We need a tray for 3.5 inch hot-swap drives, for the front bays of our new rack server. Technicians swap drives from the cold aisle while the server runs: one hand, no tools, straight out of the front. Fitting the drive into the tray happens at a bench with a screwdriver. Plan on 500,000 trays a year.

The bay is fixed. Inside it's 107 mm wide and 26.5 mm high, and its sheet metal starts 5 mm behind the server's face line. The right wall has two openings you can hold on to, 7.3 and 21.1 mm above the floor, with their front edges 9.2 mm behind that line. The drive is the usual SFF-8301 block, 101.6 x 147 x 26.1 mm, up to 750 g, with the standard side holes. Its connector end has to sit 172.5 mm behind the line. Two status LEDs sit on the backplane, 176 mm back, 1.85 mm in from the left wall, 14.25 and 17.75 mm above the floor. People must be able to tell them apart at the front. When it's shut, nothing should stand more than 1 mm out from the face line.

Plugging in can take 100 N over the last 4 mm, and I don't want anyone pushing with more than 30 N. It should help the drive back out over those 4 mm too. Allow for a 30 N pull when people slide it out. Once home, a 100 N tug mustn't free it, but one finger at under 10 N should. The drive gives off 10 W, so let in 0.6 l/s of air. Keep radio noise in: air holes no more than 5 mm across, and earth contacts to the bay top and bottom no more than 12 mm apart, touching before the connector does. Empty weight under 120 g. It lives at 5 to 60 °C, stays latched for years and sees about 500 swaps.

# The design

**A drive that almost fills its bay**

The drive is 26.1 mm high and the bay 26.5, so I have 0.4 mm of height to spend. Any floor or lid in usable sheet is already too thick. The tray therefore has to be an open U: two side rails screwed to the drive, joined only in front of it. I let feet on the rails stand 0.2 mm below the drive's base, so the steel slides on the bay floor and the drive does not. From feet to drive top that makes 26.3 mm.

Across the bay there are 5.4 mm to share between two rails. Plastic rails would need more wall and would not earth the drive, so I choose 0.8 mm DC01 steel, zinc-plated. The three steel pieces come to about 60 g. At 1.2 mm thick they would gain 30 g and take the tray past 120 g.

The screw seats are dimpled inward by 0.6 mm and countersunk, because a 6-32 flat head is deeper than the sheet. The heads then lie flush, and the clear width between seats is 101.9 mm for a 101.6 mm drive.

Could the U be one folded blank? The right rail must reach forward past the front wall, to y 7 while the wall stands at y 18.2 to 19, because the lever's pivot needs it there. A rail folded from the wall's edge can only run one way. So I make three pieces: a front channel and two rails. Half-sheared pegs locate them and laser lap welds join them.

**Getting 100 N out of a thumb**

A plain handle would ask for the full 100 N. I need a lever, and since the bay's openings are on the right, its pivot goes there, at x 99.5, y 9.2 from the face's left front edge. Two claws swing out through slots in the right rail and bear on the front edges of the openings, at most 8.2 mm from the pivot. An arm of 27 mm would just reach 30 N (100 x 8.2 / 30), with nothing left for friction. I run the lever on to the release button instead, which puts the thumb 65.5 mm out: 100 x 8.2 / 65.5 = 12.5 N as it shuts.

The same lever pushes the drive out. A square heel near the pivot swings against the bay's front edge at about 21 degrees and moves the tray about 4 mm by full opening if the bay wall is 1 mm thick, more if it is thicker. With the lever open, that heel also stops the tray the same distance short of home. The claws can catch from there and draw it in.

At 58 degrees a pad on the lever lies flat on the right rail's front edge. By then the claws have drawn back inside the rail's outer face. A small torsion spring on the pin throws the freed lever out to be gripped.

The lever's frame is die-cast zinc, since claws, hubs, heel, pad and two bars in one piece would take several steel stampings. With all 100 N on one claw, its 1.8 x 3.6 mm root sees about 93 MPa (370 N mm / 4.0 mm³), well under die-cast zinc's yield of about 220 MPa. The broad filling between the bars carries little, so it is moulded in PC-ABS and held by four knurled studs.

**Holding on and letting go**

A tug on the tray tries to swing the lever open. At 100 N the lever's tip needs 100 x 8.2 / 66 = 12.4 N to stay shut. An acetal catch slides across behind the face and puts its nose 1.7 mm in front of a post on the lever. The holding faces are square to the pull, so load does not work the catch loose.

The button goes straight in by 2.5 mm, and a 45 degree ramp turns that into 2.5 mm of catch travel. A moulded plastic spring arm would save a part, but it would relax when held loaded for years at up to 60 °C. I use two small stainless coil springs. At full stroke they give roughly 2.5 N on the button and 2.2 N on the catch. With friction of 0.2 the ramp multiplies the second by 1.5, and friction in the guides adds about 2 N, so the finger needs about 8 N.

**Air in, noise kept back, light out**

The channel's wall is a steel honeycomb: hexagons 3.75 mm across flats, 4.2 across their rounded corners, at 4.7 mm pitch. The housing carries a matching black honeycomb plate, and its 49 cells leave about 5.2 cm². At 0.6 l/s the air passes at 1.2 m/s. The lever's own openings are slightly larger in total.

For earth contacts, springs cut from the 0.8 mm channel would be simplest. But an arch spanning 7.3 mm and squeezed 0.47 mm, as the lower ones are, sees 6Etδ/L², about 9,000 MPa at that thickness. In 0.1 mm hard 301 stainless the same sum gives about 1,000 MPa, which is near the yield of full-hard strip, so the fingers may set a little. So there is a separate strip with eight fingers above and eight below, at 10.9 mm pitch. Their tips tuck under the flanges so they cannot snag.

LEDs on the tray would need a circuit and contacts that mate at every swap. Two clear polycarbonate light pipes need neither. They lie in a trough of the left rail, 1.5 mm wide each, and end 1 mm from the backplane's LEDs. Ribs in the rear guide and in the housing keep the two lights apart.

**Making half a million**

Channel, rails and finger strip come from progressive dies. That asks for one thickness per piece, webs no narrower than the sheet, and shallow embossing. Housing, button, catch, insert, guide and pipes are injection moulded; housing, button and insert have drafted walls and are cored from behind. The lever frame is hot-chamber die-cast, its pivot holes reamed in line, then nickel-plated. Pin and studs are cold-headed. Window and label are die-cut film. The three springs are wound to drawing, and the drive screws are bought separately.

Assembly starts with welding the rails to the channel and plating the set. The finger strip goes on and is staked. The rear guide goes in, both pipes slide in from the front as a pair, and all are heat-staked. Button, catch and springs load into the housing from behind. The housing then slips over the pipe tips, snaps into the flanges and is heat-staked. The lever, with insert, studs and spring already fitted, goes in open. The pivot pin drops through and its hollow tail is flared. Window and label go on last.

**Where it stands against the brief**

- Bay width: met, 106.6 mm without the claws.
- Bay height: met as drawn, 26.3 mm over rigid parts; the tolerances of rails and drive must still be summed against the 0.2 mm left. The fingers stand about 27.3 mm free and flatten.
- Face line: met, the lever stands 0.5 mm out.
- Connector end at 172.5 mm, wall openings and LED positions: met by layout.
- LEDs told apart: ribbed off at both ends; brightness and stray light to be tested.
- Push to seat: met by calculation, 12.5 N as the lever shuts. It is more at 4 mm out, where the lever stands at 31 degrees and a straight push has an arm of 52 mm: 100 x 6.6 / cos² 31° / 52 = 17 N. Finger friction adds about 2 N and the opening spring under 1 N.
- 4 mm in: met, the claws catch the tray from about 5 mm out.
- 4 mm out: to be tested. The heel's flat ends up pushing on the outer corner of the bay wall, whose thickness I don't have. Sheet of 1 mm gives 4.2 + (7.6 sin 58° − 6.5) / cos 58° = 4.1 mm; thinner sheet soon gives less than 4. I need the thickness from you; below 1 mm the heel's shoulder must move back.
- 30 N pull on the open lever: to be tested. It puts 30 x 34 / 5.2, or about 195 N, on the stop and about 225 N on the pin. The lower flange has only 0.34 mm of straight hole under its countersink, so half that load gives about 150 MPa there, close to the yield of soft steel. The flared cone shares some of it. A 3.0 mm flare would leave 0.5 mm and about 100 MPa, and has to be drawn first.
- 100 N tug: met by calculation, 12.4 N on the catch, or at most 20 MPa in its nose against some 60 for acetal.
- Release under 10 N: met by calculation, about 8 N.
- Air: area provided at the front; flow to be tested in the server. Past the drive only about 1.5 cm² is free, and the fan pressure for 4 m/s there must be worked out.
- Air holes: met, the hexagons are 4.2 mm across in the steel. Beside the housing's lower post one cell stays closed in the steel wall and the plate. A cut-off cell like the one beside the upper post would fit there and add about 8 mm², or 1.5% of air area. A slot that ran into the post's hole would not do, as together they would be 6 mm wide. The passage for the light pipes is a weak spot in the shield, 3 x 6.4 mm and closed only by plastic. At over 5 mm it still needs a metal bridge between the pipes, closed only after they are in, because their ears must pass.
- Contact spacing: met between fingers, 10.9 mm. The last 12 to 13 mm at each end have no finger. Those gaps exceed 12 mm, so each needs a further contact.
- Earth first: met, the crowns reach the bay 9.5 mm before home.
- Mass: about 96 g estimated, to be weighed.
- 5 to 60 °C, years latched and 500 swaps: to be tested, above all the fingers. These should first go to 0.08 mm strip, which brings them to about 800 MPa.
- One hand, no tools: met; press, swing, pull.

One compromise stays: acetal slides well but burns. The catch is about a gram, enclosed in flame-retardant PC-ABS. I have yet to ask whether your fire rules allow it; if not, the plastic must change.

design.py (build123d, millimetres) builds the pieces and their assembly, and ends with product, the parts list, where each made piece names the folder of its shop programs. Its other words: bodies: what moves as one, the first standing still; joins: how the copies of a body hold; joints: a tree, each at 0 in the pose drawn; after: joints that move first; holds_by: the pair that keeps a setting, or hand, or load; flexible: thin and springy; stops: copies that meet at the end of a range; followers: pushed along until they touch; springs: their two ends; order: each copy with the way it comes from, and how far; show: about six seconds of the product at work; stands: false if it is held, hung or bolted down; mounted: what a wall, door or bench holds; set: formed after fitting; part_of: the larger machine; yearly: how many are made in a year; spec: the ratings, loads, sizes and flows of such a product; turn: leaves its place by turning; tools: tool points with their payload. Part 1 of 2:

FILE: design.py
"""3.5 inch hot-swap drive carrier. x runs from the bezel's left face, y from its front, z from mid-height."""
from math import cos, radians, sin, tan

from build123d import *


# General
HALF = 13                       # half the height of the bezel
MID = 13.7                      # mid-height above the lower fingers' crowns
DRAFT, CAST_DRAFT = 0.75, 1.5
T, BEND_R = 0.8, 0.5
CORNER = T / 2
BEND_OUT = BEND_R + T
FILM_R, FILM_PLAY = 0.5, 0.3    # corners of window and label, and their room in the recesses
SHEAR_H = 0.48                  # half-sheared pegs
# A heat stake's hole and head are so much wider than its peg: close where it locates, wide where it must take up shrinkage
CLOSE_STAKE, WIDE_STAKE = (0.1, 1), (0.5, 1.2)
BASE = (Align.CENTER, Align.CENTER, Align.MIN)

# Drive seat, SFF-8301: 101.6 x 147 x 26.1
SEAT_W = 101.9                  # between the dimples
HOLE_PITCH, HOLE_FROM_END, HOLE_Z = 101.6, 28.5, 6.35 - HALF
DRIVE_END = 172.5
HOLES_Y = (DRIVE_END - HOLE_FROM_END - HOLE_PITCH, DRIVE_END - HOLE_FROM_END)
DIMPLE_D, DIMPLE_H = 6.1, 0.6   # a 6-32 UNC 100 degree flat head (ASME B18.6.3, 7.09 across) lies flush in it
SINK_D, HOLE_D = 5.7, 4.5       # the dimple's floor is countersunk at 90 degrees in a jig, not coined
FOOT_Z = HALF + 0.2             # the feet stand below the drive's base

# The bay is the server maker's own: 26.5 high, its right wall at x 106.1, with its edge at y 5 and openings for the claws from y 9.2
CLAW_X, CLAW_KNEE, CLAW_T, CLAWS_Z = 108.4, 12.2, 1.8, (-5.9, 7.9)
CLAW_BACK, CLAW_GUSSET = 13.2, 2    # the root deepens toward the hub
CLAW_SLOT_Y, CLAW_SLOT_W = (8.6, 17.4), 2.8
CLAW_SLOTS_Z = [(z - CLAW_SLOT_W / 2, z + CLAW_SLOT_W / 2) for z in CLAWS_Z]

# Front channel
LEFT, RIGHT = 0.1, 104.3        # the faces that the rails lap on
FLANGE_Z, FLANGE_Y, WALL_BACK = 12.7, 8.6, 19
WALL_Y = WALL_BACK - T
WALL_LEFT, WALL_RIGHT = 3.2, 102.4
EAR_X, EAR_Y = 98.7, 6.1
LIP_BACK, LEFT_LIP_Z, RIGHT_LIP_Z = 16.6, 6.4, CLAW_SLOTS_Z[1][1]
LEFT_TAB_Z, LEFT_TAB_Y = (-10.4, -3.8), 25
RIM_Z, RIM_Y = (-4.2, 6.2), 12                  # weld tab between the claws
LEFT_WINGS_Z, RIGHT_WINGS_Z = ((-2.8, -0.4), (6, 10.4)), ((-10.4, -5.2), (7.2, 10.4))     # the wall runs on to the rails
WING_GAP = 0.1
DOWEL_D, DOWEL_HOLE = 2, 2.1                    # half-sheared pegs locate the rails
LEFT_DOWELS, RIGHT_DOWELS = ((22.3, -7),), ((14.8, -1.5), (14.8, 3.5))      # y, z
WINDOW_W, WINDOW_Y, WINDOW_Z = 5.8, 10.3, 11.3
SNAP_Y, SNAP_WINDOWS = 12.2, ((2.4, 5.7, 2.1), (16.4, 22.5, 1.5))   # from x, to x, length
HEX_AF, HEX_PITCH, HEX_X, HEX_LIMIT = 3.75, 4.7, 41.2, 8.6
HEX_ROW = HEX_PITCH * sin(radians(60))
WALL_FIELD, PLATE_FIELD = (14, 98), (38, 86)

# Rails
RAIL_TOP, RAIL_LOW, RAIL_END, RAIL_NOSE = 6.8, -10.9, 174, 1.5
RAIL_START, FRONT_FOOT, REAR_FOOT = 19.8, 28, (154, 162)
TONGUE_Z, TONGUE_BACK, SIDE_Y, SIDE_Z = 10.5, 18.8, 7, 11.4
STRIP_X = RIGHT - SEAT_W - 2 * DIMPLE_H         # the left rail's face toward the drive
LEDGE_X, LEDGE_END, CORNER_WINDOW_X, CORNER_WINDOW_Y = 1.7, 172.8, 0.7, (153.2, 157.7)
JOGGLE_Z, JOGGLE_ANGLE = -0.5, 40
WEB_Z = (0.2, 5.2)              # the web between the reliefs
RIBS_Y = ((30, 76.5), (85, 130.5), (134.5, 153.5), (162, 170.2))
RIB_Z, RIB_W, RIB_H, RIB_R = 1.3, 4.4, 0.8, 1
CURL_Y, CURL_ANGLE = 171.5, 14  # the right rail's tip leads into the bay

# Finger strip
FOIL, FOIL_R, CROWN_R = 0.1, 0.5, 3.7
FINGER_W, FINGER_PITCH, FINGER_X, FINGER_COUNT = 5.3, 10.9, 14, 8
FINGERS_X = [FINGER_X + i * FINGER_PITCH for i in range(FINGER_COUNT)]
CROWN_Y, FLANK, FINGER_TIP = 14.5, 36, 9.2
FOIL_X, FOIL_Z, FOIL_OPENING = (5, 95), 10.8, (36, 88)
ROOT_Z, ROOT_D, ROOT_HEAD_D, FOIL_PLAY = 9.9, 1.4, 2, 0.1   # beside the opening a peg of the wall is staked over each finger's root
ROOTS = [(x, z) for x in FINGERS_X[3:7] for z in (ROOT_Z, -ROOT_Z)]     # the staked housing clamps the web under the others

# Housing
BEZEL_D, FACE_W, SLANT = 8.2, 27.5, 30
BOX_W = FACE_W + BEZEL_D * tan(radians(SLANT))
FRONT_WALL, SIDE_WALL = 2.4, 1.4
SEAT_Y = WALL_Y - FOIL
SPIGOT_X, SPIGOT_Z, ROOM_Z = 1.3, 11.2, 10.1
PARTITION = (7.3, 8.7)
PLATE_Y, PLATE_END, PLATE_Z = 16.8, 96, 10.6
BARBS = ((4.05, 2.6), (19.45, 4.4))                         # x, width
BARB_Y, BARB_L, BARB_GRIP, SLIT = SNAP_Y + 0.1, 1.8, 0.35, 1
BRIDGE_X, BRIDGE_Y = (10.2, 29), (12, 16.2)                 # springy bridge under the right barb
CRANK_X, CRANK_Y = (3, 7), (15.8, 17.3)                     # cranked tongue under the left barb
PADS_X, BUFFER_Z, BUFFER_T = (9, 30.3), 5.5, 1.4
STOP_W, STOP_H, STOP_Z, STOP_END = 3.5, 2, 8.3, 22.7        # locating posts
LUG_H, LUG_Z, LUG_END = 2.6, 7.6, 20.2
PEG_D, PEG_END, PEG_CELL = 2.8, 21.8, (10, 1)
POST_PLAY = 0.15
PLATE_STAKE_D, STAKE_CELLS = 2, ((-2, 1), (-2, -1), (10, -1))       # heat stakes beside the latch and at the plate's end
PLATE_FITS = (CLOSE_STAKE, CLOSE_STAKE, WIDE_STAKE)
GUIDE_T, GUIDE_END, FUNNEL = 1.2, 6, 0.7                    # ribs along the button, lead-in for the pipes
STATUS_X, STATUS_W, STATUS_H, STATUS_CUT, STATUS_DEPTH, STATUS_T = 5.1, 7.4, 20.2, 1.7, 0.3, 0.25

# Button, catch and their springs
BUTTON_X, BUTTON_W, BUTTON_H, BUTTON_R = 20.1, 14.7, 16.8, 0.8
BUTTON_FRONT, BUTTON_WALL, DISH_D, DISH_DEPTH = 1.4, 1.3, 9, 0.3
STROKE, PLAY, SURROUND = 2.5, 0.2, 1.2
BUTTON_L = SEAT_Y - STROKE
BUTTON_GROW = 2 * BUTTON_L * tan(radians(DRAFT))
BUTTON_LUG_W, BUTTON_LUG_PITCH, BUTTON_LUG_Z, BUTTON_LUG_END = 1.3, 12.4, 9.85, BUTTON_L - 0.5
RAMP_X, RAMP_L, RAMP_T = 16.8, 4.8, 1.4                     # 45 degree ramp
CATCH_T, CATCH_Y, CATCH_RIGHT, NOSE_X, NOSE_Y = 3, 4.1, 32, 34.3, 5.8
CATCH_STOP, TOE_X, TOE_T = 32.6, 34, 1.6                    # the plate's edge stops the catch, and its toe hooks before it
SPRING_OD, SPRING_WIRE, SPRING_Y, SPRING_X, SPRING_FREE = 3, 0.3, 12.5, (8.8, 17), 11
RETURN_OD, RETURN_WIRE, RETURN_FREE, RETURN_Z, RETURN_CELL = 4, 0.35, 22, 4.4, (-5, 1)    # the button's own spring
RETURN_PEG_D, RETURN_BLADE_L = 3, 9                         # its seats on the wall and in the button

# Lever
PIVOT, OPEN = Vector(99.5, 9.2), 58
OVERTRAVEL = 0.4                                            # degrees past shut, so that the catch always drops in
BAR_FRONT, BAR_BACK, BAR_Z, BAR_DRAFT = -0.5, 7.4, 11.25, 1
TIP_X, CORNER_X = 28.8, 101
HEEL_X, HEEL_Y, HEEL_SET = 105, 2.7, 4.2                    # the heel's shoulder pushes off the bay's edge; its 45 degree face, from the pivot
WEB_X, WEB_FRONT, WEB_BACK = 87, 5.8, 7.6
POST_X, POST_Y, POST_BACK = 36, NOSE_Y + 0.05, 7.3
HUB_R, PAD_D, PAD_Z, BORE_D = 2.9, 4.8, FLANGE_Z - T - PLAY, 3.1
EARS_Z = (CLAWS_Z[0] + CLAW_T / 2, CLAWS_Z[1] - CLAW_T / 2)
STUDS = ((35.8, 3.3), (93.3, 3.3))
STUD_D, STUD_HOLE, STUD_L, STUD_HEAD_D, STUD_HEAD_H = 2, 1.9, 3.7, 4.8, 0.9
STUD_SEAT = HALF - STUD_HEAD_H
INSERT_Y, INSERT_WALL, INSERT_CORNER, INSERT_END = 0.3, 1.6, 100.3, 103.3
MOUTH, THROAT = (37.8, 86, 8.3), (42.4, 81.7, 7.5)          # from x, to x, half height
VANES_X, VANE_T, VANE_Y = (56.7, 69.7), 1.8, 2.3
THUMB_DEPTH, SEAM_Z, SEAM_DEPTH = 0.5, 10.1, 0.3
LABEL_X, LABEL_SIZE, LABEL_CUT, LABEL_DEPTH, LABEL_T = 93.1, 10.2, 1.5, 0.2, 0.1
PIN_D, PIN_HEAD_D, PIN_PROUD, SINK_ANGLE = 3, 4.2, 0.15, 100    # head and tail lie in countersinks
PIN_NECK_D, NECK_HOLE, PIN_SOLID = 2.2, 2.3, 0.5            # neck below the shoulder
PIN_BORE_D, PIN_TAIL_L, PIN_TAIL_D = 1.4, 1, 3.4            # hollow tail, and its flare
COIL_R, COIL_WIRE, COIL_PITCH, COIL_TURNS, COIL_Z = 2, 0.6, 0.7, 7, -2
LEG_L, LEG_ANGLE, LEG_FOOT, LEG_FOOT_R = 9, 147, 1.8, 1
COIL_SWEEP = 360 * COIL_TURNS + LEG_ANGLE
REAR_LEG_L = (PLATE_Y - COIL_WIRE / 2 - PIVOT.Y + COIL_R * cos(radians(LEG_ANGLE))) / sin(radians(LEG_ANGLE))
# When the lever is open, a pad on its web lies flat on the right rail's front edge
OPEN_PAD = [PIVOT + (Vector(x, SIDE_Y) - PIVOT).rotate(Axis.Z, -OPEN) for x in (RIGHT - 0.2, RIGHT + T + 0.4)]

# Light pipes and their guide
PIPE_W, PIPE_H, PIPE_TIP, PIPE_END = 1.5, 2.3, 0.7, 175
PIPE_X, LAMP_X = LEFT + 0.1, 3.9
HEALTH_Z, ACTIVITY_Z = (4.55, 4.8), (1.05, -4.8)            # in the rail, at the window
PIPE_BEND_Y, PIPE_BEND_R = (5.5, 15), 7
GUIDE_Y, GUIDE_Z = (166.5, 175.2), (HEALTH_Z[0] + ACTIVITY_Z[0]) / 2
GUIDE_RIB, GUIDE_STAKES = 1, [(y, GUIDE_Z, CLOSE_STAKE) for y in (167.8, 171.8)]
PIPE_STAKE_D, PIPE_EAR_L, PIPE_EAR_H, PIPE_STAKE_PITCH = 1.4, 2.4, 1.5, 44      # ears between the pipes are heat-staked to the rail
PIPE_FITS = (WIDE_STAKE, CLOSE_STAKE, WIDE_STAKE, WIDE_STAKE)                   # the ear nearest the middle locates the pipe
HEALTH_STAKES, ACTIVITY_STAKES = ([(y + i * PIPE_STAKE_PITCH, GUIDE_Z + rise, fit) for i, fit in enumerate(PIPE_FITS)]
                                  for y, rise in ((26, 0.45), (30, -0.45)))
RAIL_STAKES = GUIDE_STAKES + HEALTH_STAKES + ACTIVITY_STAKES


def plan(z):
    return Plane.XY.offset(z)


def front(y):
    """Sketch in x and z, facing the front."""
    return Plane.XZ.offset(-y)


def rear(y):
    """Sketch in x and -z, facing the rear."""
    return Plane((0, y, 0), x_dir=(1, 0, 0), z_dir=(0, 1, 0))


def side(x):
    """Sketch in y and z, facing right."""
    return Plane.YZ.offset(x)


def span(u0, u1, v0, v1, mode=Mode.ADD):
    """A rectangle between limits."""
    with Locations(((u0 + u1) / 2, (v0 + v1) / 2)):
        Rectangle(abs(u1 - u0), abs(v1 - v0), mode=mode)


def band(points, width, radii):
    """A strip of even width along a centre line with rounded corners."""
    with BuildSketch() as strip:
        with BuildLine():
            FilletPolyline(*points, radius=radii)
        trace(line_width=width)
    return strip.sketch


def sheet(*points):
    return band(points, T, BEND_R + T / 2)


def film_outline(w, h, cut, hand):
    """A rectangle with its lower right (1) or lower left (-1) corner cut off."""
    return [(hand * u, v) for u, v in ((-w / 2, -h / 2), (w / 2 - cut, -h / 2), (w / 2, cut - h / 2), (w / 2, h / 2), (-w / 2, h / 2))]


def film(outline):
    with BuildSketch() as face:
        Polygon(*outline)
        fillet(face.vertices(), FILM_R)
    return face.sketch


def slant(y):
    """x of the lever's slanted tip."""
    return TIP_X + (y - BAR_FRONT) * tan(radians(SLANT))


def heel(y, back=0.0):
    """The point at y on the heel's 45 degree face, or on a face set back from it."""
    return PIVOT.X + PIVOT.Y - y - (HEEL_SET + back) / cos(radians(45)), y


def cell(column, row):
    return HEX_X + (column + row % 2 / 2) * HEX_PITCH, row * HEX_ROW


def honeycomb(field):
    """Vents between two limits of x, with lands at posts, pegs and stakes."""
    lands = {(0, 2), (0, -2), (1, -2), PEG_CELL, RETURN_CELL, *STAKE_CELLS}
    cells = [cell(i, row) for row in range(-2, 3) for i in range(-8, 15) if (i, row) not in lands]
    with BuildSketch() as vents:
        with Locations(*[(x, z) for x, z in cells if field[0] < x < field[1]]):
            RegularPolygon(HEX_AF / 2, 6, major_radius=False, rotation=30)
        span(0, RIGHT, -HEX_LIMIT, HEX_LIMIT, Mode.INTERSECT)
    return vents.sketch


def post_holes():
    """Where the housing's posts, lugs and peg pass through finger strip and wall."""
    with BuildSketch() as holes:
        with Locations((HEX_X, 0)), GridLocations(0, 2 * STOP_Z, 1, 2):
            Rectangle(STOP_W + 2 * POST_PLAY, STOP_H + 2 * POST_PLAY)
        with Locations((sum(PARTITION) / 2, 0)), GridLocations(0, 2 * LUG_Z, 1, 2):
            Rectangle(SIDE_WALL + 2 * POST_PLAY, LUG_H + 2 * POST_PLAY)
        with Locations(cell(*PEG_CELL)):
            Circle(PEG_D / 2 + POST_PLAY)
    return holes.sketch


def screw_seats(x, outward):
    """Countersunk dimples for the drive's screws, pressed into the rail's outer face at x."""
    for depth, mode in ((T, Mode.ADD), (0, Mode.SUBTRACT)):
        with Locations(*[Plane((x - outward * depth, y, HOLE_Z), z_dir=(-outward, 0, 0)) for y in HOLES_Y]):
            Cone(DIMPLE_D / 2 + DIMPLE_H, DIMPLE_D / 2, DIMPLE_H, align=BASE, mode=mode)
    with Locations(*[Plane((x - outward * DIMPLE_H, y, HOLE_Z), z_dir=(outward, 0, 0)) for y in HOLES_Y]):
        CounterSinkHole(HOLE_D / 2, SINK_D / 2, T, 90)


def half_shears(points, way, d, height=SHEAR_H):
    """Pegs pushed out of the sheet's face, each with a pit behind it."""
    with Locations(*[Plane(point, z_dir=way) for point in points]):
        Cylinder(d / 2, height, align=BASE)
        with Locations((0, 0, -T)):
            Cylinder(d / 2, SHEAR_H, align=BASE, mode=Mode.SUBTRACT)


def stake_holes(places, way, d):
    for *point, (play, flare) in places:
        with Locations(Plane(tuple(point), z_dir=way)):
            CounterSinkHole((d + play) / 2, (d + flare) / 2, T, 90)


def stakes(places, way, d, staked, grip=T):
    """Plastic pegs through the sheet; heat-staked, each fills its countersink."""
    for *point, (play, flare) in places:
        hole, head = d + play, d + flare
        sink = (head - hole) / 2
        spare = sink * (head ** 2 + head * hole + hole ** 2) / (3 * d ** 2)
        with Locations(Plane(tuple(point), z_dir=way)):
            Cylinder(d / 2, grip - sink + (0 if staked else spare), align=BASE)
            if staked:
                with Locations((0, 0, grip - sink)):
                    Cone(hole / 2, head / 2, sink, align=BASE)


def stake_cells(y):
    return [(x, y, z, fit) for (x, z), fit in zip((cell(*place) for place in STAKE_CELLS), PLATE_FITS)]


def make_front_channel(staked=True):
    mid_z, mid_y = FLANGE_Z - T / 2, WALL_BACK - T / 2
    with BuildPart() as channel:
        with BuildSketch(side(WALL_LEFT)):      # upper half of the wall, and its flange
            add(sheet((mid_y, 0), (mid_y, mid_z), (FLANGE_Y, mid_z)))
        extrude(amount=WALL_RIGHT - WALL_LEFT)
        with BuildSketch(plan(FLANGE_Z - T)):   # ear for the pivot
            Polygon((EAR_X - FLANGE_Y + EAR_Y, FLANGE_Y), (EAR_X, EAR_Y), (WALL_RIGHT, EAR_Y), (WALL_RIGHT, FLANGE_Y))
        extrude(amount=T)
        for root, x, z, y in ((WALL_LEFT, LEFT + T / 2, LEFT_LIP_Z, FLANGE_Y), (WALL_RIGHT, RIGHT - T / 2, RIGHT_LIP_Z, EAR_Y)):
            with BuildSketch(front(LIP_BACK)):  # lips at the flange's ends
                add(sheet((root, mid_z), (x, mid_z), (x, z)))
            extrude(amount=LIP_BACK - y)
        with BuildSketch(plan(WINDOW_Z + CORNER)) as windows:   # for fingers and barbs
            for x in FINGERS_X:
                span(x - WINDOW_W / 2, x + WINDOW_W / 2, WINDOW_Y, WALL_BACK + CORNER)
            for x0, x1, length in SNAP_WINDOWS:
                span(x0, x1, SNAP_Y, SNAP_Y + length)
            fillet(windows.vertices(), CORNER)
        extrude(amount=2 * T, mode=Mode.SUBTRACT)
        with BuildSketch(front(WALL_BACK)):     # the fingers' windows run round into the wall
            with Locations(*[(x, WINDOW_Z + T) for x in FINGERS_X]):
                RectangleRounded(WINDOW_W, 2 * T, CORNER)
        extrude(amount=2 * T, mode=Mode.SUBTRACT)
        mirror(about=Plane.XY)                  # the lower flange is like the upper
        for up, hole, sink in ((1, BORE_D, PIN_HEAD_D), (-1, NECK_HOLE, PIN_TAIL_D)):
            with Locations(Plane((PIVOT.X, PIVOT.Y, up * FLANGE_Z), z_dir=(0, 0, up))):
                CounterSinkHole(hole / 2, sink / 2, T, SINK_ANGLE)
        for root, x, y, (z0, z1) in ((WALL_LEFT, STRIP_X + T / 2, LEFT_TAB_Y, LEFT_TAB_Z), (WALL_RIGHT, RIGHT - T / 2, RIM_Y, RIM_Z)):
            with BuildSketch(plan(z0)):         # weld tab and rim
                add(sheet((root, mid_y), (x, mid_y), (x, y)))
            extrude(amount=z1 - z0)
        with BuildSketch(front(WALL_BACK)):     # wings
            for z in LEFT_WINGS_Z:
                span(LEFT + WING_GAP, WALL_LEFT, *z)
            for z in RIGHT_WINGS_Z:
                span(WALL_RIGHT, RIGHT - WING_GAP, *z)
        extrude(amount=T)
        with BuildSketch(front(WALL_BACK)) as vents:
            add(honeycomb(WALL_FIELD))
            add(post_holes())
            fillet(set(vents.edges().filter_by(GeomType.LINE).vertices()), CORNER)
        extrude(amount=T, mode=Mode.SUBTRACT)
        stake_holes(stake_cells(WALL_BACK), (0, 1, 0), PLATE_STAKE_D)
        half_shears([(STRIP_X, y, z) for y, z in LEFT_DOWELS], (-1, 0, 0), DOWEL_D)
        half_shears([(RIGHT, y, z) for y, z in RIGHT_DOWELS], (1, 0, 0), DOWEL_D)
        half_shears([(BUTTON_X, WALL_Y, RETURN_Z)], (0, -1, 0), RETURN_PEG_D)
        half_shears([(x, WALL_Y, z) for x, z in ROOTS], (0, -1, 0), ROOT_D, FOIL if staked else SHEAR_H)
        if staked:
            with BuildSketch(front(SEAT_Y)):
                with Locations(*ROOTS):
                    Circle(ROOT_HEAD_D / 2)
            extrude(amount=(SHEAR_H - FOIL) * (ROOT_D / ROOT_HEAD_D) ** 2)
    return channel.part


def trough_line():
    """Centre line of the left rail's section, from the ledge's edge to the foot."""
    web, strip, top = LEFT - T / 2, STRIP_X - T / 2, RAIL_TOP - T / 2
    return [(LEDGE_X, top), (web, top), (web, JOGGLE_Z), (strip, JOGGLE_Z - (strip - web) / tan(radians(JOGGLE_ANGLE))), (strip, -FOOT_Z)]


def lower_edge(start):
    """Both rails' lower edge, with two feet, from the front to the rear."""
    rise = RAIL_LOW + FOOT_Z
    return [(start, -FOOT_Z), (FRONT_FOOT, -FOOT_Z), (FRONT_FOOT + rise, RAIL_LOW), (REAR_FOOT[0] - rise, RAIL_LOW), (REAR_FOOT[0], -FOOT_Z),
            (REAR_FOOT[1], -FOOT_Z), (REAR_FOOT[1] + rise, RAIL_LOW)]


def left_rail_edge():
    return lower_edge(RAIL_START) + [(LEDGE_END - RAIL_NOSE, RAIL_LOW), (LEDGE_END, RAIL_LOW + RAIL_NOSE)]

def make_left_rail():
    with BuildPart() as rail:
        with BuildSketch(front(LEDGE_END)):     # ledge, trough and screw strip
            add(sheet(*trough_line()))
        extrude(amount=LEDGE_END - RAIL_START)
        with BuildSketch(side(LEFT - T)):
            Polygon(*left_rail_edge(), (LEDGE_END, RAIL_TOP), (RAIL_START, RAIL_TOP))
            with Locations(*LEFT_DOWELS):
                Circle(DOWEL_HOLE / 2, mode=Mode.SUBTRACT)
        extrude(amount=LEDGE_X - LEFT + T, mode=Mode.INTERSECT)
        with BuildSketch(plan(WEB_Z[1])):       # window in the ledge's corner
            span(LEFT - T, CORNER_WINDOW_X, *CORNER_WINDOW_Y)
        extrude(amount=RAIL_TOP - WEB_Z[1], mode=Mode.SUBTRACT)
        with BuildSketch(side(LEFT - T)) as tongue:     # tongue that laps the channel's lips
            span(FLANGE_Y, TONGUE_BACK, -TONGUE_Z, TONGUE_Z)
            fillet(tongue.vertices(), BEND_R)
            span(TONGUE_BACK, RAIL_END, *WEB_Z)
        extrude(amount=T)
        screw_seats(STRIP_X - T, -1)
        stake_holes([(LEFT - T, *stake) for stake in RAIL_STAKES], (-1, 0, 0), PIPE_STAKE_D)
    return rail.part


def right_rail_outline():
    nose = [(RAIL_END - RAIL_NOSE, RAIL_LOW), (RAIL_END, RAIL_LOW + RAIL_NOSE), (RAIL_END, RAIL_TOP - RAIL_NOSE), (RAIL_END - RAIL_NOSE, RAIL_TOP)]
    return lower_edge(SIDE_Y) + nose + [(RAIL_START + SIDE_Z - RAIL_TOP, RAIL_TOP), (RAIL_START, SIDE_Z), (SIDE_Y, SIDE_Z)]


def make_right_rail():
    curl = Vector(RIGHT + T / 2, CURL_Y)
    with BuildPart() as rail:
        with BuildSketch():
            add(sheet((curl.X, SIDE_Y), curl, curl + Vector(0, RAIL_END - CURL_Y).rotate(Axis.Z, CURL_ANGLE)))
        extrude(amount=FOOT_Z, both=True)
        with BuildSketch(side(RIGHT)) as outline:
            Polygon(*right_rail_outline())
            fillet(outline.vertices(), BEND_R)
            with Locations(*[(sum(CLAW_SLOT_Y) / 2, z) for z in CLAWS_Z]):
                RectangleRounded(CLAW_SLOT_Y[1] - CLAW_SLOT_Y[0], CLAW_SLOT_W, BEND_R, mode=Mode.SUBTRACT)
            with Locations(*RIGHT_DOWELS):
                Circle(DOWEL_HOLE / 2, mode=Mode.SUBTRACT)
        extrude(amount=2 * T, both=True, mode=Mode.INTERSECT)
        for x, mode in ((RIGHT + T, Mode.ADD), (RIGHT, Mode.SUBTRACT)):     # embossed guide ribs
            with BuildSketch(side(x)):
                for y0, y1 in RIBS_Y:
                    with Locations(((y0 + y1) / 2, RIB_Z)):
                        RectangleRounded(y1 - y0, RIB_W + 2 * RIB_H, RIB_R + RIB_H)
            extrude(amount=RIB_H, taper=45, mode=mode)
        screw_seats(RIGHT + T, 1)
    return rail.part


def finger_line():
    """Centre line of a finger, from the web's edge over the crown to the tucked tip."""
    y, z = WALL_Y - FOIL / 2, FLANGE_Z - T - FOIL / 2
    return [(y, FOIL_Z), (y, z), (CROWN_Y, z + (y - CROWN_Y) * tan(radians(FLANK))), (2 * CROWN_Y - y, z), (FINGER_TIP, z)]


def foil_openings():
    with BuildSketch() as openings:
        span(*FOIL_OPENING, -HEX_LIMIT, HEX_LIMIT)
        add(post_holes())
        for d, places in ((ROOT_D, ROOTS), (RETURN_PEG_D, [(BUTTON_X, RETURN_Z)])):
            with Locations(*places):
                Circle((d + FOIL_PLAY) / 2)
        for x, _, z, (play, _) in stake_cells(WALL_Y):
            with Locations((x, z)):
                Circle((PLATE_STAKE_D + play) / 2)
    return openings.sketch


def make_finger_strip():
    with BuildPart() as strip:
        with BuildSketch(*[side(x) for x in FINGERS_X]):
            add(band(finger_line(), FOIL, [r + FOIL / 2 for r in (FOIL_R, CROWN_R, FOIL_R)]))
        extrude(amount=FINGER_W / 2, both=True)
        mirror(about=Plane.XY)
        with BuildSketch(front(WALL_Y)):
            span(*FOIL_X, -FOIL_Z, FOIL_Z)
            add(foil_openings(), mode=Mode.SUBTRACT)
        extrude(amount=FOIL)
    return strip.part


def housing_rooms():
    # Light room, button room and the catch's channel, cored from behind
    depth = SEAT_Y - FRONT_WALL
    slope, floor = tan(radians(DRAFT)), CATCH_Y - 0.15
    track = BUTTON_W / 2 + PLAY + depth * slope     # the guide ribs run on flush from the button's opening
    slot = CATCH_T / 2 + PLAY + depth * slope
    edge = BUTTON_X + BUTTON_W / 2 + PLAY
    inner = BOX_W - SIDE_WALL
    with BuildPart() as rooms:
        with BuildSketch(front(SEAT_Y)):
            span(SPIGOT_X - PLAY, PARTITION[0], -ROOM_Z, ROOM_Z)
            span(PARTITION[1], inner, -ROOM_Z, ROOM_Z)
            for up in (1, -1):
                span(PARTITION[1], BUTTON_X - track, up * slot, up * (slot + SIDE_WALL), Mode.SUBTRACT)
                span(BUTTON_X + track, inner, up * slot, up * (slot + SIDE_WALL), Mode.SUBTRACT)
        extrude(amount=depth, taper=DRAFT)
        with BuildSketch():                     # the slanted wall stays, and bears the catch
            Polygon((edge, FRONT_WALL), (edge + (floor - FRONT_WALL) * slope, floor), (inner, BEZEL_D), (BOX_W, BEZEL_D), (BOX_W, FRONT_WALL))
        extrude(amount=HALF, both=True, mode=Mode.SUBTRACT)
        with BuildSketch(front(SEAT_Y)):
            span(BUTTON_X, CATCH_STOP, -slot, slot)
        extrude(amount=SEAT_Y - floor, taper=DRAFT)
        with BuildSketch(rear(FRONT_WALL)):     # guide ribs above and below the button
            for up in (1, -1):
                span(BUTTON_X - GUIDE_T / 2, BUTTON_X + GUIDE_T / 2, up * (BUTTON_H / 2 + PLAY), up * SPIGOT_Z)
        extrude(amount=GUIDE_END - FRONT_WALL, taper=DRAFT, mode=Mode.SUBTRACT)
        with BuildSketch(rear(FRONT_WALL)):     # rib that closes the pocket of the catch spring
            span(sum(PARTITION) / 2, SPRING_X[0] + 2, -SIDE_WALL / 2, SIDE_WALL / 2)
        extrude(amount=SPRING_Y - SPRING_OD / 2 - PLAY - FRONT_WALL, taper=DRAFT, mode=Mode.SUBTRACT)
        with BuildSketch(front(FRONT_WALL)):    # funnels for the pipes' tips
            with Locations((LAMP_X, HEALTH_Z[1]), (LAMP_X, ACTIVITY_Z[1])):
                Rectangle(PIPE_W + 0.3 + 2 * FUNNEL, PIPE_H + 0.3 + 2 * FUNNEL)
        extrude(amount=FUNNEL / tan(radians(35)), taper=35)
        with BuildSketch(rear(FRONT_WALL)):     # rib between the two lights
            span(0.5, sum(PARTITION) / 2, -0.6, 0.6)
        extrude(amount=BEZEL_D - FRONT_WALL, taper=DRAFT, mode=Mode.SUBTRACT)
    return rooms.part


def make_housing(staked=True):
    inside = FLANGE_Z - T
    buffer_y = POST_BACK + (PIVOT.X - slant(POST_BACK)) * sin(radians(OVERTRAVEL))
    edge = BUTTON_X + BUTTON_W / 2 + PLAY
    with BuildPart() as housing:
        with BuildSketch(front(BEZEL_D)):       # bezel
            span(0, BOX_W + 1, -HALF, HALF)
        extrude(amount=BEZEL_D, taper=DRAFT)
        with BuildSketch():
            Polygon((FACE_W, 0), (BOX_W + 1, 0), (BOX_W + 1, BEZEL_D), (BOX_W, BEZEL_D))
        extrude(amount=HALF, both=True, mode=Mode.SUBTRACT)
        fillet(housing.faces().sort_by(Axis.Y)[0].edges(), 0.4)
        with BuildSketch():                     # spigot in the channel
            Polygon((SPIGOT_X, BEZEL_D), (BOX_W, BEZEL_D), (BOX_W + PLAY, SEAT_Y), (SPIGOT_X, SEAT_Y))
        extrude(amount=SPIGOT_Z, both=True)
        with BuildSketch():                     # pads that centre it between the flanges
            for x in PADS_X:
                span(x - 1, x + 1, BEZEL_D, WINDOW_Y)
        extrude(amount=inside - 0.1, both=True)
        with BuildSketch(plan(ROOM_Z - PLAY), plan(-SPIGOT_Z)):     # openings that free bridge and tongue
            span(*BRIDGE_X, BEZEL_D, SEAT_Y)
            span(*BRIDGE_X, *BRIDGE_Y, Mode.SUBTRACT)
            span(0, CRANK_X[1], BEZEL_D, BEZEL_D + SLIT)
            span(CRANK_X[1] - SLIT, CRANK_X[1], BEZEL_D, CRANK_Y[0])
            span(*CRANK_X, CRANK_Y[0] - SLIT, CRANK_Y[0])
            span(0, CRANK_X[1], CRANK_Y[1], SEAT_Y)
        extrude(amount=SPIGOT_Z - ROOM_Z + PLAY, mode=Mode.SUBTRACT)
        for x, width in BARBS:
            with BuildSketch(side(x)):
                Polygon((BARB_Y, SPIGOT_Z), (BARB_Y + BARB_L, SPIGOT_Z), (BARB_Y + 0.3, inside + BARB_GRIP), (BARB_Y, inside + BARB_GRIP))
                mirror(about=Plane.XZ)
            extrude(amount=width / 2, both=True)
        with BuildSketch(front(SEAT_Y)):        # honeycomb plate
            span(BOX_W, PLATE_END, -PLATE_Z, PLATE_Z)
            add(honeycomb(PLATE_FIELD), mode=Mode.SUBTRACT)
        extrude(amount=SEAT_Y - PLATE_Y)
        with BuildSketch(front(SEAT_Y)):        # room for the heads over the fingers' roots
            with Locations(*ROOTS):
                Rectangle(ROOT_HEAD_D + 0.8, ROOT_HEAD_D + 0.8)
        extrude(amount=0.25, mode=Mode.SUBTRACT)
        stakes(stake_cells(SEAT_Y), (0, 1, 0), PLATE_STAKE_D, staked, FOIL + T)
        with BuildSketch(front(PLATE_Y)):       # buffers that the closed lever meets
            for z in (BUFFER_Z, -BUFFER_Z):
                span(BOX_W - 1, POST_X - 0.5, z - BUFFER_T / 2, z + BUFFER_T / 2)
        extrude(amount=PLATE_Y - buffer_y, taper=DRAFT)
        add(housing_rooms(), mode=Mode.SUBTRACT)
        for x, z, w, h, end in ((HEX_X, STOP_Z, STOP_W, STOP_H, STOP_END), (sum(PARTITION) / 2, LUG_Z, SIDE_WALL, LUG_H, LUG_END)):
            with BuildSketch(rear(SEAT_Y)):     # locating posts and lugs
                with Locations((x, z), (x, -z)):
                    Rectangle(w, h)
            extrude(amount=end - SEAT_Y, taper=DRAFT)
        with BuildSketch(rear(SEAT_Y)):
            with Locations(cell(PEG_CELL[0], -PEG_CELL[1])):
                Circle(PEG_D / 2)
        extrude(amount=PEG_END - SEAT_Y, taper=2)
        fillet(housing.edges(Select.LAST).sort_by(Axis.Y)[-1], 0.6)
        with BuildSketch(rear(0)):              # openings for the button and the pipes' tips
            with Locations((BUTTON_X, 0)):
                RectangleRounded(BUTTON_W + 2 * PLAY, BUTTON_H + 2 * PLAY, BUTTON_R)
            with Locations((LAMP_X, -HEALTH_Z[1]), (LAMP_X, -ACTIVITY_Z[1])):
                Rectangle(PIPE_W + 0.3, PIPE_H + 0.3)
        extrude(amount=FRONT_WALL, mode=Mode.SUBTRACT)
        with BuildSketch(rear(0)):              # the button's recess runs out toward the lever
            span(BUTTON_X, BOX_W, -BUTTON_H / 2 - PLAY, BUTTON_H / 2 + PLAY)
        extrude(amount=BUTTON_FRONT, mode=Mode.SUBTRACT)
        with BuildSketch(rear(0)):              # bevelled surround
            with Locations((edge, 0)):
                RectangleRounded(2 * (BUTTON_W + 2 * PLAY + SURROUND), BUTTON_H + 2 * (PLAY + SURROUND), BUTTON_R + SURROUND)
        extrude(amount=0.6, taper=60, mode=Mode.SUBTRACT)
        with BuildSketch(front(STATUS_DEPTH)):
            with Locations((STATUS_X, 0)):
                add(film(film_outline(STATUS_W, STATUS_H, STATUS_CUT, 1)))
        extrude(amount=STATUS_DEPTH, mode=Mode.SUBTRACT)
    return housing.part


def button_hollow():
    # The button's hollow, and the slot that the catch runs through
    with BuildPart() as hollow:
        with BuildSketch(front(BUTTON_L)):
            RectangleRounded(BUTTON_W + BUTTON_GROW - 2 * BUTTON_WALL, BUTTON_H + BUTTON_GROW - 2 * BUTTON_WALL, BUTTON_R)
            Rectangle(BUTTON_W + 4, CATCH_T + 2 * PLAY + BUTTON_GROW)
        extrude(amount=BUTTON_L - BUTTON_FRONT, taper=DRAFT)
    return hollow.part


def make_button():
    dish_r = DISH_D ** 2 / (8 * DISH_DEPTH) + DISH_DEPTH / 2
    ramp = RAMP_X - BUTTON_X
    with BuildPart() as button:
        with BuildSketch(front(BUTTON_L)):
            RectangleRounded(BUTTON_W + BUTTON_GROW, BUTTON_H + BUTTON_GROW, BUTTON_R + BUTTON_GROW / 2)
        extrude(amount=BUTTON_L, taper=DRAFT)
        chamfer(button.faces().sort_by(Axis.Y)[0].edges(), 0.25)
        with BuildSketch(front(BUTTON_LUG_END)):    # lugs guide it and stop its return
            with GridLocations(BUTTON_LUG_PITCH, 0, 2, 1):
                Rectangle(BUTTON_LUG_W, 2 * BUTTON_LUG_Z)
        extrude(amount=BUTTON_LUG_END - FRONT_WALL, taper=DRAFT)
        add(button_hollow(), mode=Mode.SUBTRACT)
        with BuildSketch(rear(BUTTON_FRONT)):   # blade that carries its spring
            with Locations((0, -RETURN_Z)):
                Rectangle(RETURN_PEG_D, GUIDE_T)
        extrude(amount=RETURN_BLADE_L, taper=DRAFT)
        with BuildSketch(rear(BUTTON_FRONT)):   # ramp
            span(ramp, ramp + RAMP_L + 1.2, -RAMP_T / 2, RAMP_T / 2)
        extrude(amount=RAMP_L, taper=DRAFT)
        with BuildSketch():
            Polygon((ramp, BUTTON_FRONT), (ramp + RAMP_L, BUTTON_FRONT + RAMP_L), (ramp, BUTTON_FRONT + RAMP_L))
        extrude(amount=RAMP_T, both=True, mode=Mode.SUBTRACT)
        with Locations((0, DISH_DEPTH - dish_r, 0)):
            Sphere(dish_r, mode=Mode.SUBTRACT)
    return button.part


def make_catch():
    # Sliding catch with a lead-in on its nose
    back, tail, seat = SEAT_Y - 0.05, SPRING_X[0] + STROKE + PLAY, SPRING_X[1]
    valley = BUTTON_FRONT + RAMP_L + STROKE + 0.3
    ramp = RAMP_X - BUTTON_FRONT
    arm = ramp + valley + 2.4
    pocket, toe = SPRING_OD / 2 + PLAY, PLATE_Y - 0.25
    with BuildPart() as catch:
        with BuildSketch() as outline:
            Polygon((NOSE_X, NOSE_Y), (CATCH_RIGHT, NOSE_Y), (CATCH_RIGHT, toe - TOE_T), (TOE_X, toe - TOE_T), (TOE_X, toe), (CATCH_STOP, toe),
                    (CATCH_STOP, back), (tail, back), (tail, SPRING_Y + pocket), (seat, SPRING_Y + pocket),
                    (seat, SPRING_Y - pocket), (seat - 3, SPRING_Y - pocket), (seat - 3, valley), (seat, CATCH_Y), (ramp + CATCH_Y, CATCH_Y),
                    (ramp + valley, valley), (arm, valley), (arm, CATCH_Y), (NOSE_X - 1.3, CATCH_Y), (NOSE_X, NOSE_Y - 0.3))
            fillet(outline.vertices(), 0.2)
            with Locations(((seat + CATCH_RIGHT) / 2, (valley + back) / 2)):
                RectangleRounded(CATCH_RIGHT - seat - 6, back - valley - 5.5, 1, mode=Mode.SUBTRACT)
        extrude(amount=CATCH_T / 2, both=True)
        with BuildSketch(side(seat)):           # peg for the spring
            with Locations((SPRING_Y, 0)):
                Circle(SPRING_OD / 2 - SPRING_WIRE - 0.1)
        extrude(amount=-4.5)
    return catch.part


def coil_spring(outer, wire, length):
    with BuildPart() as spring:
        with BuildSketch():
            Circle(outer / 2)
            Circle(outer / 2 - wire, mode=Mode.SUBTRACT)
        extrude(amount=length)
    return spring.part


def make_catch_spring():
    return coil_spring(SPRING_OD, SPRING_WIRE, SPRING_X[1] - SPRING_X[0])


def make_button_spring():
    return coil_spring(RETURN_OD, RETURN_WIRE, SEAT_Y - BUTTON_FRONT)


def web_outline():
    """The web that joins the lever's bars."""
    thick, nose = WEB_BACK - WEB_FRONT, INSERT_Y + INSERT_WALL + PLAY
    return [(WEB_X, WEB_FRONT), heel(WEB_FRONT, thick), heel(nose, thick), (heel(HEEL_Y)[0], nose), heel(HEEL_Y), heel(WEB_BACK), (WEB_X, WEB_BACK)]


def gap(plane, z0, z1, depth):
    """A drafted gap across the whole lever."""
    with BuildPart() as wedge:
        with BuildSketch(plane):
            span(0, CLAW_X + 2, z0, z1)
        extrude(amount=depth, taper=BAR_DRAFT)
    return wedge.part


def lever_ear(z, up, stock):
    """Hub and web from an ear's inner face at z out to the bar."""
    with BuildPart() as ear:
        with BuildSketch(plan(z)) as outline:
            with Locations(PIVOT):
                Circle(HUB_R)
                Rectangle(5, 2 * HUB_R, rotation=45, align=(Align.MAX, Align.CENTER))
            Polygon(*web_outline())
        extrude(amount=up * BAR_Z - z)
        draft(ear.faces().sort_by(Axis.Z)[1:-1], Plane((0, 0, z), z_dir=(0, 0, up)), CAST_DRAFT)
        extrude(outline.sketch, amount=-up * stock)
    return ear.part

def make_lever_frame(reamed=True):
    stock = 0.2                                 # taken off again by the drafted gaps
    with BuildPart() as frame:
        with BuildSketch(plan(BAR_Z - stock)):  # bar
            Polygon((TIP_X, BAR_FRONT), (CORNER_X, BAR_FRONT), (HEEL_X, BAR_FRONT + (HEEL_X - CORNER_X) * tan(radians(SLANT))),
                    (HEEL_X, HEEL_Y), heel(HEEL_Y, 0.2), heel(BAR_BACK, 0.2), (slant(BAR_BACK), BAR_BACK))
        extrude(amount=HALF - BAR_Z + stock)
        draft(frame.faces().sort_by(Axis.Z)[1:-1], plan(BAR_Z - stock), CAST_DRAFT)
        fillet(frame.edges().group_by(Axis.Z)[1], 0.4)
        chamfer(frame.faces().sort_by(Axis.Z)[-1].edges(), 0.25)
        with Locations(*[(x, y, HALF) for x, y in STUDS]):
            CounterBoreHole(STUD_HOLE / 2, STUD_HEAD_D / 2 + PLAY, STUD_HEAD_H)
        mirror(about=Plane.XY)
        add(gap(rear(BAR_FRONT), -BAR_Z, BAR_Z, BAR_BACK - BAR_FRONT), mode=Mode.SUBTRACT)
        with BuildSketch(plan(EARS_Z[0] - CLAW_T)) as claw:     # both claws, parted by the gap below
            Polygon(PIVOT, (PIVOT.X + 1.5, PIVOT.Y - CLAW_GUSSET), (RIGHT - 0.3, PIVOT.Y), (CLAW_X, PIVOT.Y), (CLAW_X, PIVOT.Y + 1.5),
                    (RIGHT + 1.5, CLAW_KNEE), (PIVOT.X + 3.5, CLAW_BACK), (PIVOT.X, CLAW_BACK), (PIVOT.X - 1.8, PIVOT.Y + 1.8))
            fillet(claw.vertices().filter_by_position(Axis.X, RIGHT, CLAW_X), 0.7)
        extrude(amount=CLAWS_Z[1] - CLAWS_Z[0] + CLAW_T)
        for up, z in zip((-1, 1), EARS_Z):      # ears with thrust pads
            add(lever_ear(z, up, 1.5 * stock))
            with BuildSketch(plan(up * BAR_Z)):
                with Locations(PIVOT):
                    Circle(PAD_D / 2)
            extrude(amount=up * (PAD_Z - BAR_Z))
        add(gap(front(CLAW_BACK), *EARS_Z, CLAW_BACK), mode=Mode.SUBTRACT)
        with BuildSketch(plan(EARS_Z[0])):      # web, with the pad that stops the open lever
            Polygon(*web_outline())
            Polygon(heel(OPEN_PAD[0].Y + 0.5), web_outline()[2], (OPEN_PAD[1].X, web_outline()[2][1]), *OPEN_PAD[::-1])
        extrude(amount=EARS_Z[1] - EARS_Z[0])
        with BuildSketch():                     # post that the catch holds
            Polygon((slant(POST_Y) + 0.1, POST_Y), (POST_X, POST_Y), (POST_X, POST_BACK), (slant(POST_BACK) + 0.3, POST_BACK))
        extrude(amount=BAR_Z, both=True)
        if reamed:
            with Locations(PIVOT):
                Cylinder(BORE_D / 2, 2 * HALF, mode=Mode.SUBTRACT)
        with BuildSketch(plan(COIL_Z)):         # groove for the spring's leg
            span(WEB_X, PIVOT.X, PIVOT.Y - COIL_R - COIL_WIRE / 2, WEB_BACK)
        extrude(amount=1, both=True, mode=Mode.SUBTRACT)
    return frame.part


def funnel():
    """The lever's air opening, less its two vanes."""
    with BuildPart() as opening:
        for y, (x0, x1, z) in ((INSERT_Y, MOUTH), (BAR_BACK, THROAT)):
            with BuildSketch(front(y)):
                span(x0, x1, -z, z)
        loft()
        with BuildSketch(front(BAR_BACK)):
            with Locations(*[(x, 0) for x in VANES_X]):
                Rectangle(VANE_T, 2 * HALF)
        extrude(amount=BAR_BACK - VANE_Y, taper=DRAFT, mode=Mode.SUBTRACT)
    return opening.part


def make_lever_insert():
    play, wall = PLAY, INSERT_Y + INSERT_WALL
    half = BAR_Z - (INSERT_Y - BAR_FRONT) * tan(radians(BAR_DRAFT)) - 0.12
    corner = (INSERT_END, INSERT_Y + (INSERT_END - INSERT_CORNER) * tan(radians(SLANT)))
    web = WEB_BACK - WEB_FRONT + play
    with BuildPart() as insert:
        with BuildSketch(rear(INSERT_Y)):
            span(0, CLAW_X, -half, half)
        extrude(amount=BAR_BACK - INSERT_Y, taper=BAR_DRAFT)
        with BuildSketch():                     # outline, stepped round the frame's web and post
            Polygon((slant(INSERT_Y) + 0.1, INSERT_Y), (INSERT_CORNER, INSERT_Y), corner, (INSERT_END, HEEL_Y), (OPEN_PAD[1].X + play, HEEL_Y),
                    (OPEN_PAD[1].X + play, wall), heel(wall, web), heel(WEB_FRONT - play, web), (WEB_X - play, WEB_FRONT - play),
                    (WEB_X - play, BAR_BACK), (POST_X + play, BAR_BACK), (POST_X + play, POST_Y - play), (slant(POST_Y - play) + 0.1, POST_Y - play))
        extrude(amount=HALF, both=True, mode=Mode.INTERSECT)
        add(funnel(), mode=Mode.SUBTRACT)
        for y, end, near, far in ((wall + THUMB_DEPTH, 0, MOUTH[0] - 0.8, THROAT[0] - 2.1), (wall, INSERT_CORNER, MOUTH[1] + 1.1, THROAT[1] + 2.1)):
            with BuildSketch(front(y)):         # pockets behind the thumb pad and the label
                span(near, end, -MOUTH[2], MOUTH[2])
            with BuildSketch(front(BAR_BACK)):
                span(far, end, -MOUTH[2] - 0.1, MOUTH[2] + 0.1)
            loft(mode=Mode.SUBTRACT)
        with BuildSketch(rear(INSERT_Y)):       # thumb pad
            span(0, THROAT[0], -MOUTH[2], MOUTH[2])
        extrude(amount=THUMB_DEPTH, mode=Mode.SUBTRACT)
        with BuildSketch(plan(SEAM_Z), plan(-HALF)):        # seams along the bars
            Polygon((0, 0), (INSERT_END, 0), (INSERT_END, corner[1] + SEAM_DEPTH), (INSERT_CORNER, INSERT_Y + SEAM_DEPTH), (0, INSERT_Y + SEAM_DEPTH))
        extrude(amount=HALF - SEAM_Z, mode=Mode.SUBTRACT)
        with BuildSketch(front(INSERT_Y + LABEL_DEPTH)):
            with Locations((LABEL_X, 0)):
                add(film(film_outline(LABEL_SIZE, LABEL_SIZE, LABEL_CUT, -1)))
        extrude(amount=LABEL_DEPTH, mode=Mode.SUBTRACT)
        with Locations(*STUDS):
            Cylinder(STUD_HOLE / 2, 2 * HALF, mode=Mode.SUBTRACT)
    return insert.part


def make_stud():
    # The knurled shank bites into the bar and, pressed in warm, into the insert
    with BuildPart() as stud:
        Cylinder(STUD_HEAD_D / 2, STUD_HEAD_H, align=BASE)
        Cylinder(STUD_D / 2, STUD_L, align=(Align.CENTER, Align.CENTER, Align.MAX))
        chamfer(stud.edges().filter_by(GeomType.CIRCLE).sort_by(Axis.Z)[0], 0.25)
        fillet(stud.edges().filter_by(GeomType.CIRCLE).sort_by(Axis.Z)[-1], 0.2)
    return stud.part


def sink_depth(outer, inner):
    return (outer - inner) / 2 / tan(radians(SINK_ANGLE / 2))


def pin_profile(riveted):
    """Half section of the pivot pin, from the floor of its hollow tail to its countersunk head."""
    neck, bore, shoulder, top = PIN_NECK_D / 2, PIN_BORE_D / 2, T - FLANGE_Z, FLANGE_Z + PIN_PROUD
    floor = shoulder - PIN_SOLID
    tip = floor - PIN_TAIL_L
    flared = [(PIN_TAIL_D / 2 - 0.35, -top), (PIN_TAIL_D / 2, -top), (PIN_TAIL_D / 2, -FLANGE_Z), (neck, sink_depth(PIN_TAIL_D, PIN_NECK_D) - FLANGE_Z)]
    tail = flared if riveted else [(bore, tip), (neck, tip)]
    return [(0, floor), (bore, floor), *tail, (neck, shoulder), (PIN_D / 2, shoulder),
            (PIN_D / 2, FLANGE_Z - sink_depth(PIN_HEAD_D, PIN_D)), (PIN_HEAD_D / 2, FLANGE_Z), (PIN_HEAD_D / 2 - 0.1, top), (0, top)]


def make_pivot_pin(riveted=True):
    with BuildPart() as pin:
        with BuildSketch(Plane.XZ):
            Polygon(*pin_profile(riveted))
        revolve(axis=Axis.Z)
    return pin.part


def spring_legs():
    """The lever spring's legs, each from the coil to its tip, measured from the middle of the first coil."""
    start = Vector(0, -COIL_R)
    end = Vector(0, -COIL_R, COIL_PITCH * COIL_SWEEP / 360).rotate(Axis.Z, LEG_ANGLE)
    knee = end + Vector(REAR_LEG_L, 0).rotate(Axis.Z, LEG_ANGLE)
    return (start, start - Vector(LEG_L, 0)), (end, knee, knee - Vector(LEG_FOOT, 0))


def make_lever_spring():
    height = COIL_PITCH * COIL_SWEEP / 360
    with BuildPart() as spring:
        with BuildSketch(plan(-COIL_WIRE / 2 - 0.02)):
            Circle(COIL_R + COIL_WIRE / 2 + 0.02)
            Circle(COIL_R - COIL_WIRE / 2 - 0.02, mode=Mode.SUBTRACT)
        extrude(amount=height + COIL_WIRE + 0.04)
        for leg in spring_legs():
            with BuildLine():
                FilletPolyline(*leg, radius=LEG_FOOT_R) if len(leg) > 2 else Line(*leg)
            with BuildSketch(Plane(leg[0], z_dir=leg[1] - leg[0])):
                Circle(COIL_WIRE / 2)
            sweep()
    return spring.part


def pipe_plan():
    """Centre line of a light pipe, seen from above."""
    x = PIPE_X + PIPE_W / 2
    return [(LAMP_X, PIPE_TIP), (LAMP_X, PIPE_BEND_Y[0]), (x, PIPE_BEND_Y[1]), (x, PIPE_END)]


def light_pipe(z_rail, z_lamp, places, staked):
    with BuildPart() as pipe:
        with BuildSketch():
            add(band(pipe_plan(), PIPE_W, PIPE_BEND_R))
        extrude(amount=HALF, both=True)
        with BuildSketch(side(0)):
            add(band([(PIPE_TIP, z_lamp), (PIPE_BEND_Y[0], z_lamp), (PIPE_BEND_Y[1], z_rail), (PIPE_END, z_rail)], PIPE_H, PIPE_BEND_R))
        extrude(amount=2 * LAMP_X, mode=Mode.INTERSECT)
        with BuildSketch(side(LEFT)):           # ears keep it off the rail and off the other pipe
            with Locations(*[(y, z) for y, z, _ in places]):
                Rectangle(PIPE_EAR_L, PIPE_EAR_H)
        extrude(amount=PIPE_X + PIPE_W - LEFT)
        stakes([(LEFT, *stake) for stake in places], (-1, 0, 0), PIPE_STAKE_D, staked)
    return pipe.part


def make_health_pipe(staked=True):
    return light_pipe(*HEALTH_Z, HEALTH_STAKES, staked)


def make_activity_pipe(staked=True):
    return light_pipe(*ACTIVITY_Z, ACTIVITY_STAKES, staked)


def make_pipe_guide(staked=True):
    room = HEALTH_Z[0] + PIPE_H / 2 + 0.1 - GUIDE_Z
    half = room + GUIDE_RIB
    with BuildPart() as guide:
        with BuildSketch(side(LEFT - T)):       # the nose butts on the rail's end, and leads into the bay
            span(LEDGE_END, GUIDE_Y[1], GUIDE_Z - half, GUIDE_Z + half)
            span(LEDGE_END, RAIL_END, GUIDE_Z - room, GUIDE_Z + room, Mode.SUBTRACT)
        extrude(amount=LEDGE_X - LEFT + T)
        chamfer(guide.faces().sort_by(Axis.Y)[-1].edges().sort_by(Axis.X)[:3], 0.5)
        with BuildSketch(side(PIPE_X)):         # room for the pipes' ends
            span(*GUIDE_Y, GUIDE_Z - room, GUIDE_Z + room)
        extrude(amount=PIPE_W, mode=Mode.SUBTRACT)
        with BuildSketch(side(LEFT)):           # rib between the lights
            span(*GUIDE_Y, GUIDE_Z - GUIDE_RIB / 2, GUIDE_Z + GUIDE_RIB / 2)
        extrude(amount=LEDGE_X - LEFT)
        stakes([(LEFT, *stake) for stake in GUIDE_STAKES], (-1, 0, 0), PIPE_STAKE_D, staked)
    return guide.part


def window_outline():
    return film_outline(STATUS_W - FILM_PLAY, STATUS_H - FILM_PLAY, STATUS_CUT, 1)


def make_status_window():
    with BuildPart() as window:
        add(film(window_outline()))
        extrude(amount=STATUS_T)
    return window.part


def label_outline():
    return film_outline(LABEL_SIZE - FILM_PLAY, LABEL_SIZE - FILM_PLAY, LABEL_CUT, -1)


def make_drive_label():
    with BuildPart() as label:
        add(film(label_outline()))
        extrude(amount=LABEL_T)
    return label.part


def at(x, y, z=0.0):
    """A point of the carrier as it stands."""
    return [x, y, z + MID]


if __name__ == "__main__":
    carrier, stud = Pos(0, 0, MID), make_stud()
    assembly = Compound(children=[
        carrier * make_front_channel(),  # Front channel-1
        carrier * make_left_rail(),  # Left rail-1
        carrier * make_right_rail(),  # Right rail-1
        carrier * make_finger_strip(),  # Finger strip-1
        carrier * make_health_pipe(),  # Health pipe-1
        carrier * make_activity_pipe(),  # Activity pipe-1
        carrier * make_pipe_guide(),  # Pipe guide-1
        carrier * make_housing(),  # Housing-1
        Location(at(STATUS_X, STATUS_DEPTH), (90, 0, 0)) * make_status_window(),  # Status window-1
        Location(at(BUTTON_X, 0)) * make_button(),  # Button-1
        Location(at(BUTTON_X, SEAT_Y, RETURN_Z), (90, 0, 0)) * make_button_spring(),  # Button spring-1
        carrier * make_catch(),  # Catch-1
        Location(at(SPRING_X[0], SPRING_Y), (0, 90, 0)) * make_catch_spring(),  # Catch spring-1
        carrier * make_lever_frame(),  # Lever frame-1
        carrier * make_lever_insert(),  # Lever insert-1
        *[Location(at(x, y, up * STUD_SEAT), (90 - 90 * up, 0, 0)) * stud for up in (1, -1) for x, y in STUDS],  # Stud
        Location(at(LABEL_X, INSERT_Y + LABEL_DEPTH), (90, 0, 0)) * make_drive_label(),  # Drive label-1
        Location(at(PIVOT.X, PIVOT.Y, COIL_Z)) * make_lever_spring(),  # Lever spring-1
        Location(at(PIVOT.X, PIVOT.Y)) * make_pivot_pin(),  # Pivot pin-1
    ])

STUD_COPIES = [f"Stud-{n}" for n in (1, 2, 3, 4)]
LEG_TIPS = [at(*(PIVOT + tip + Vector(0, 0, COIL_Z))) for *_, tip in spring_legs()]
product = {
    "name": "3.5 inch hot-swap drive carrier",
    "yearly": 500000,
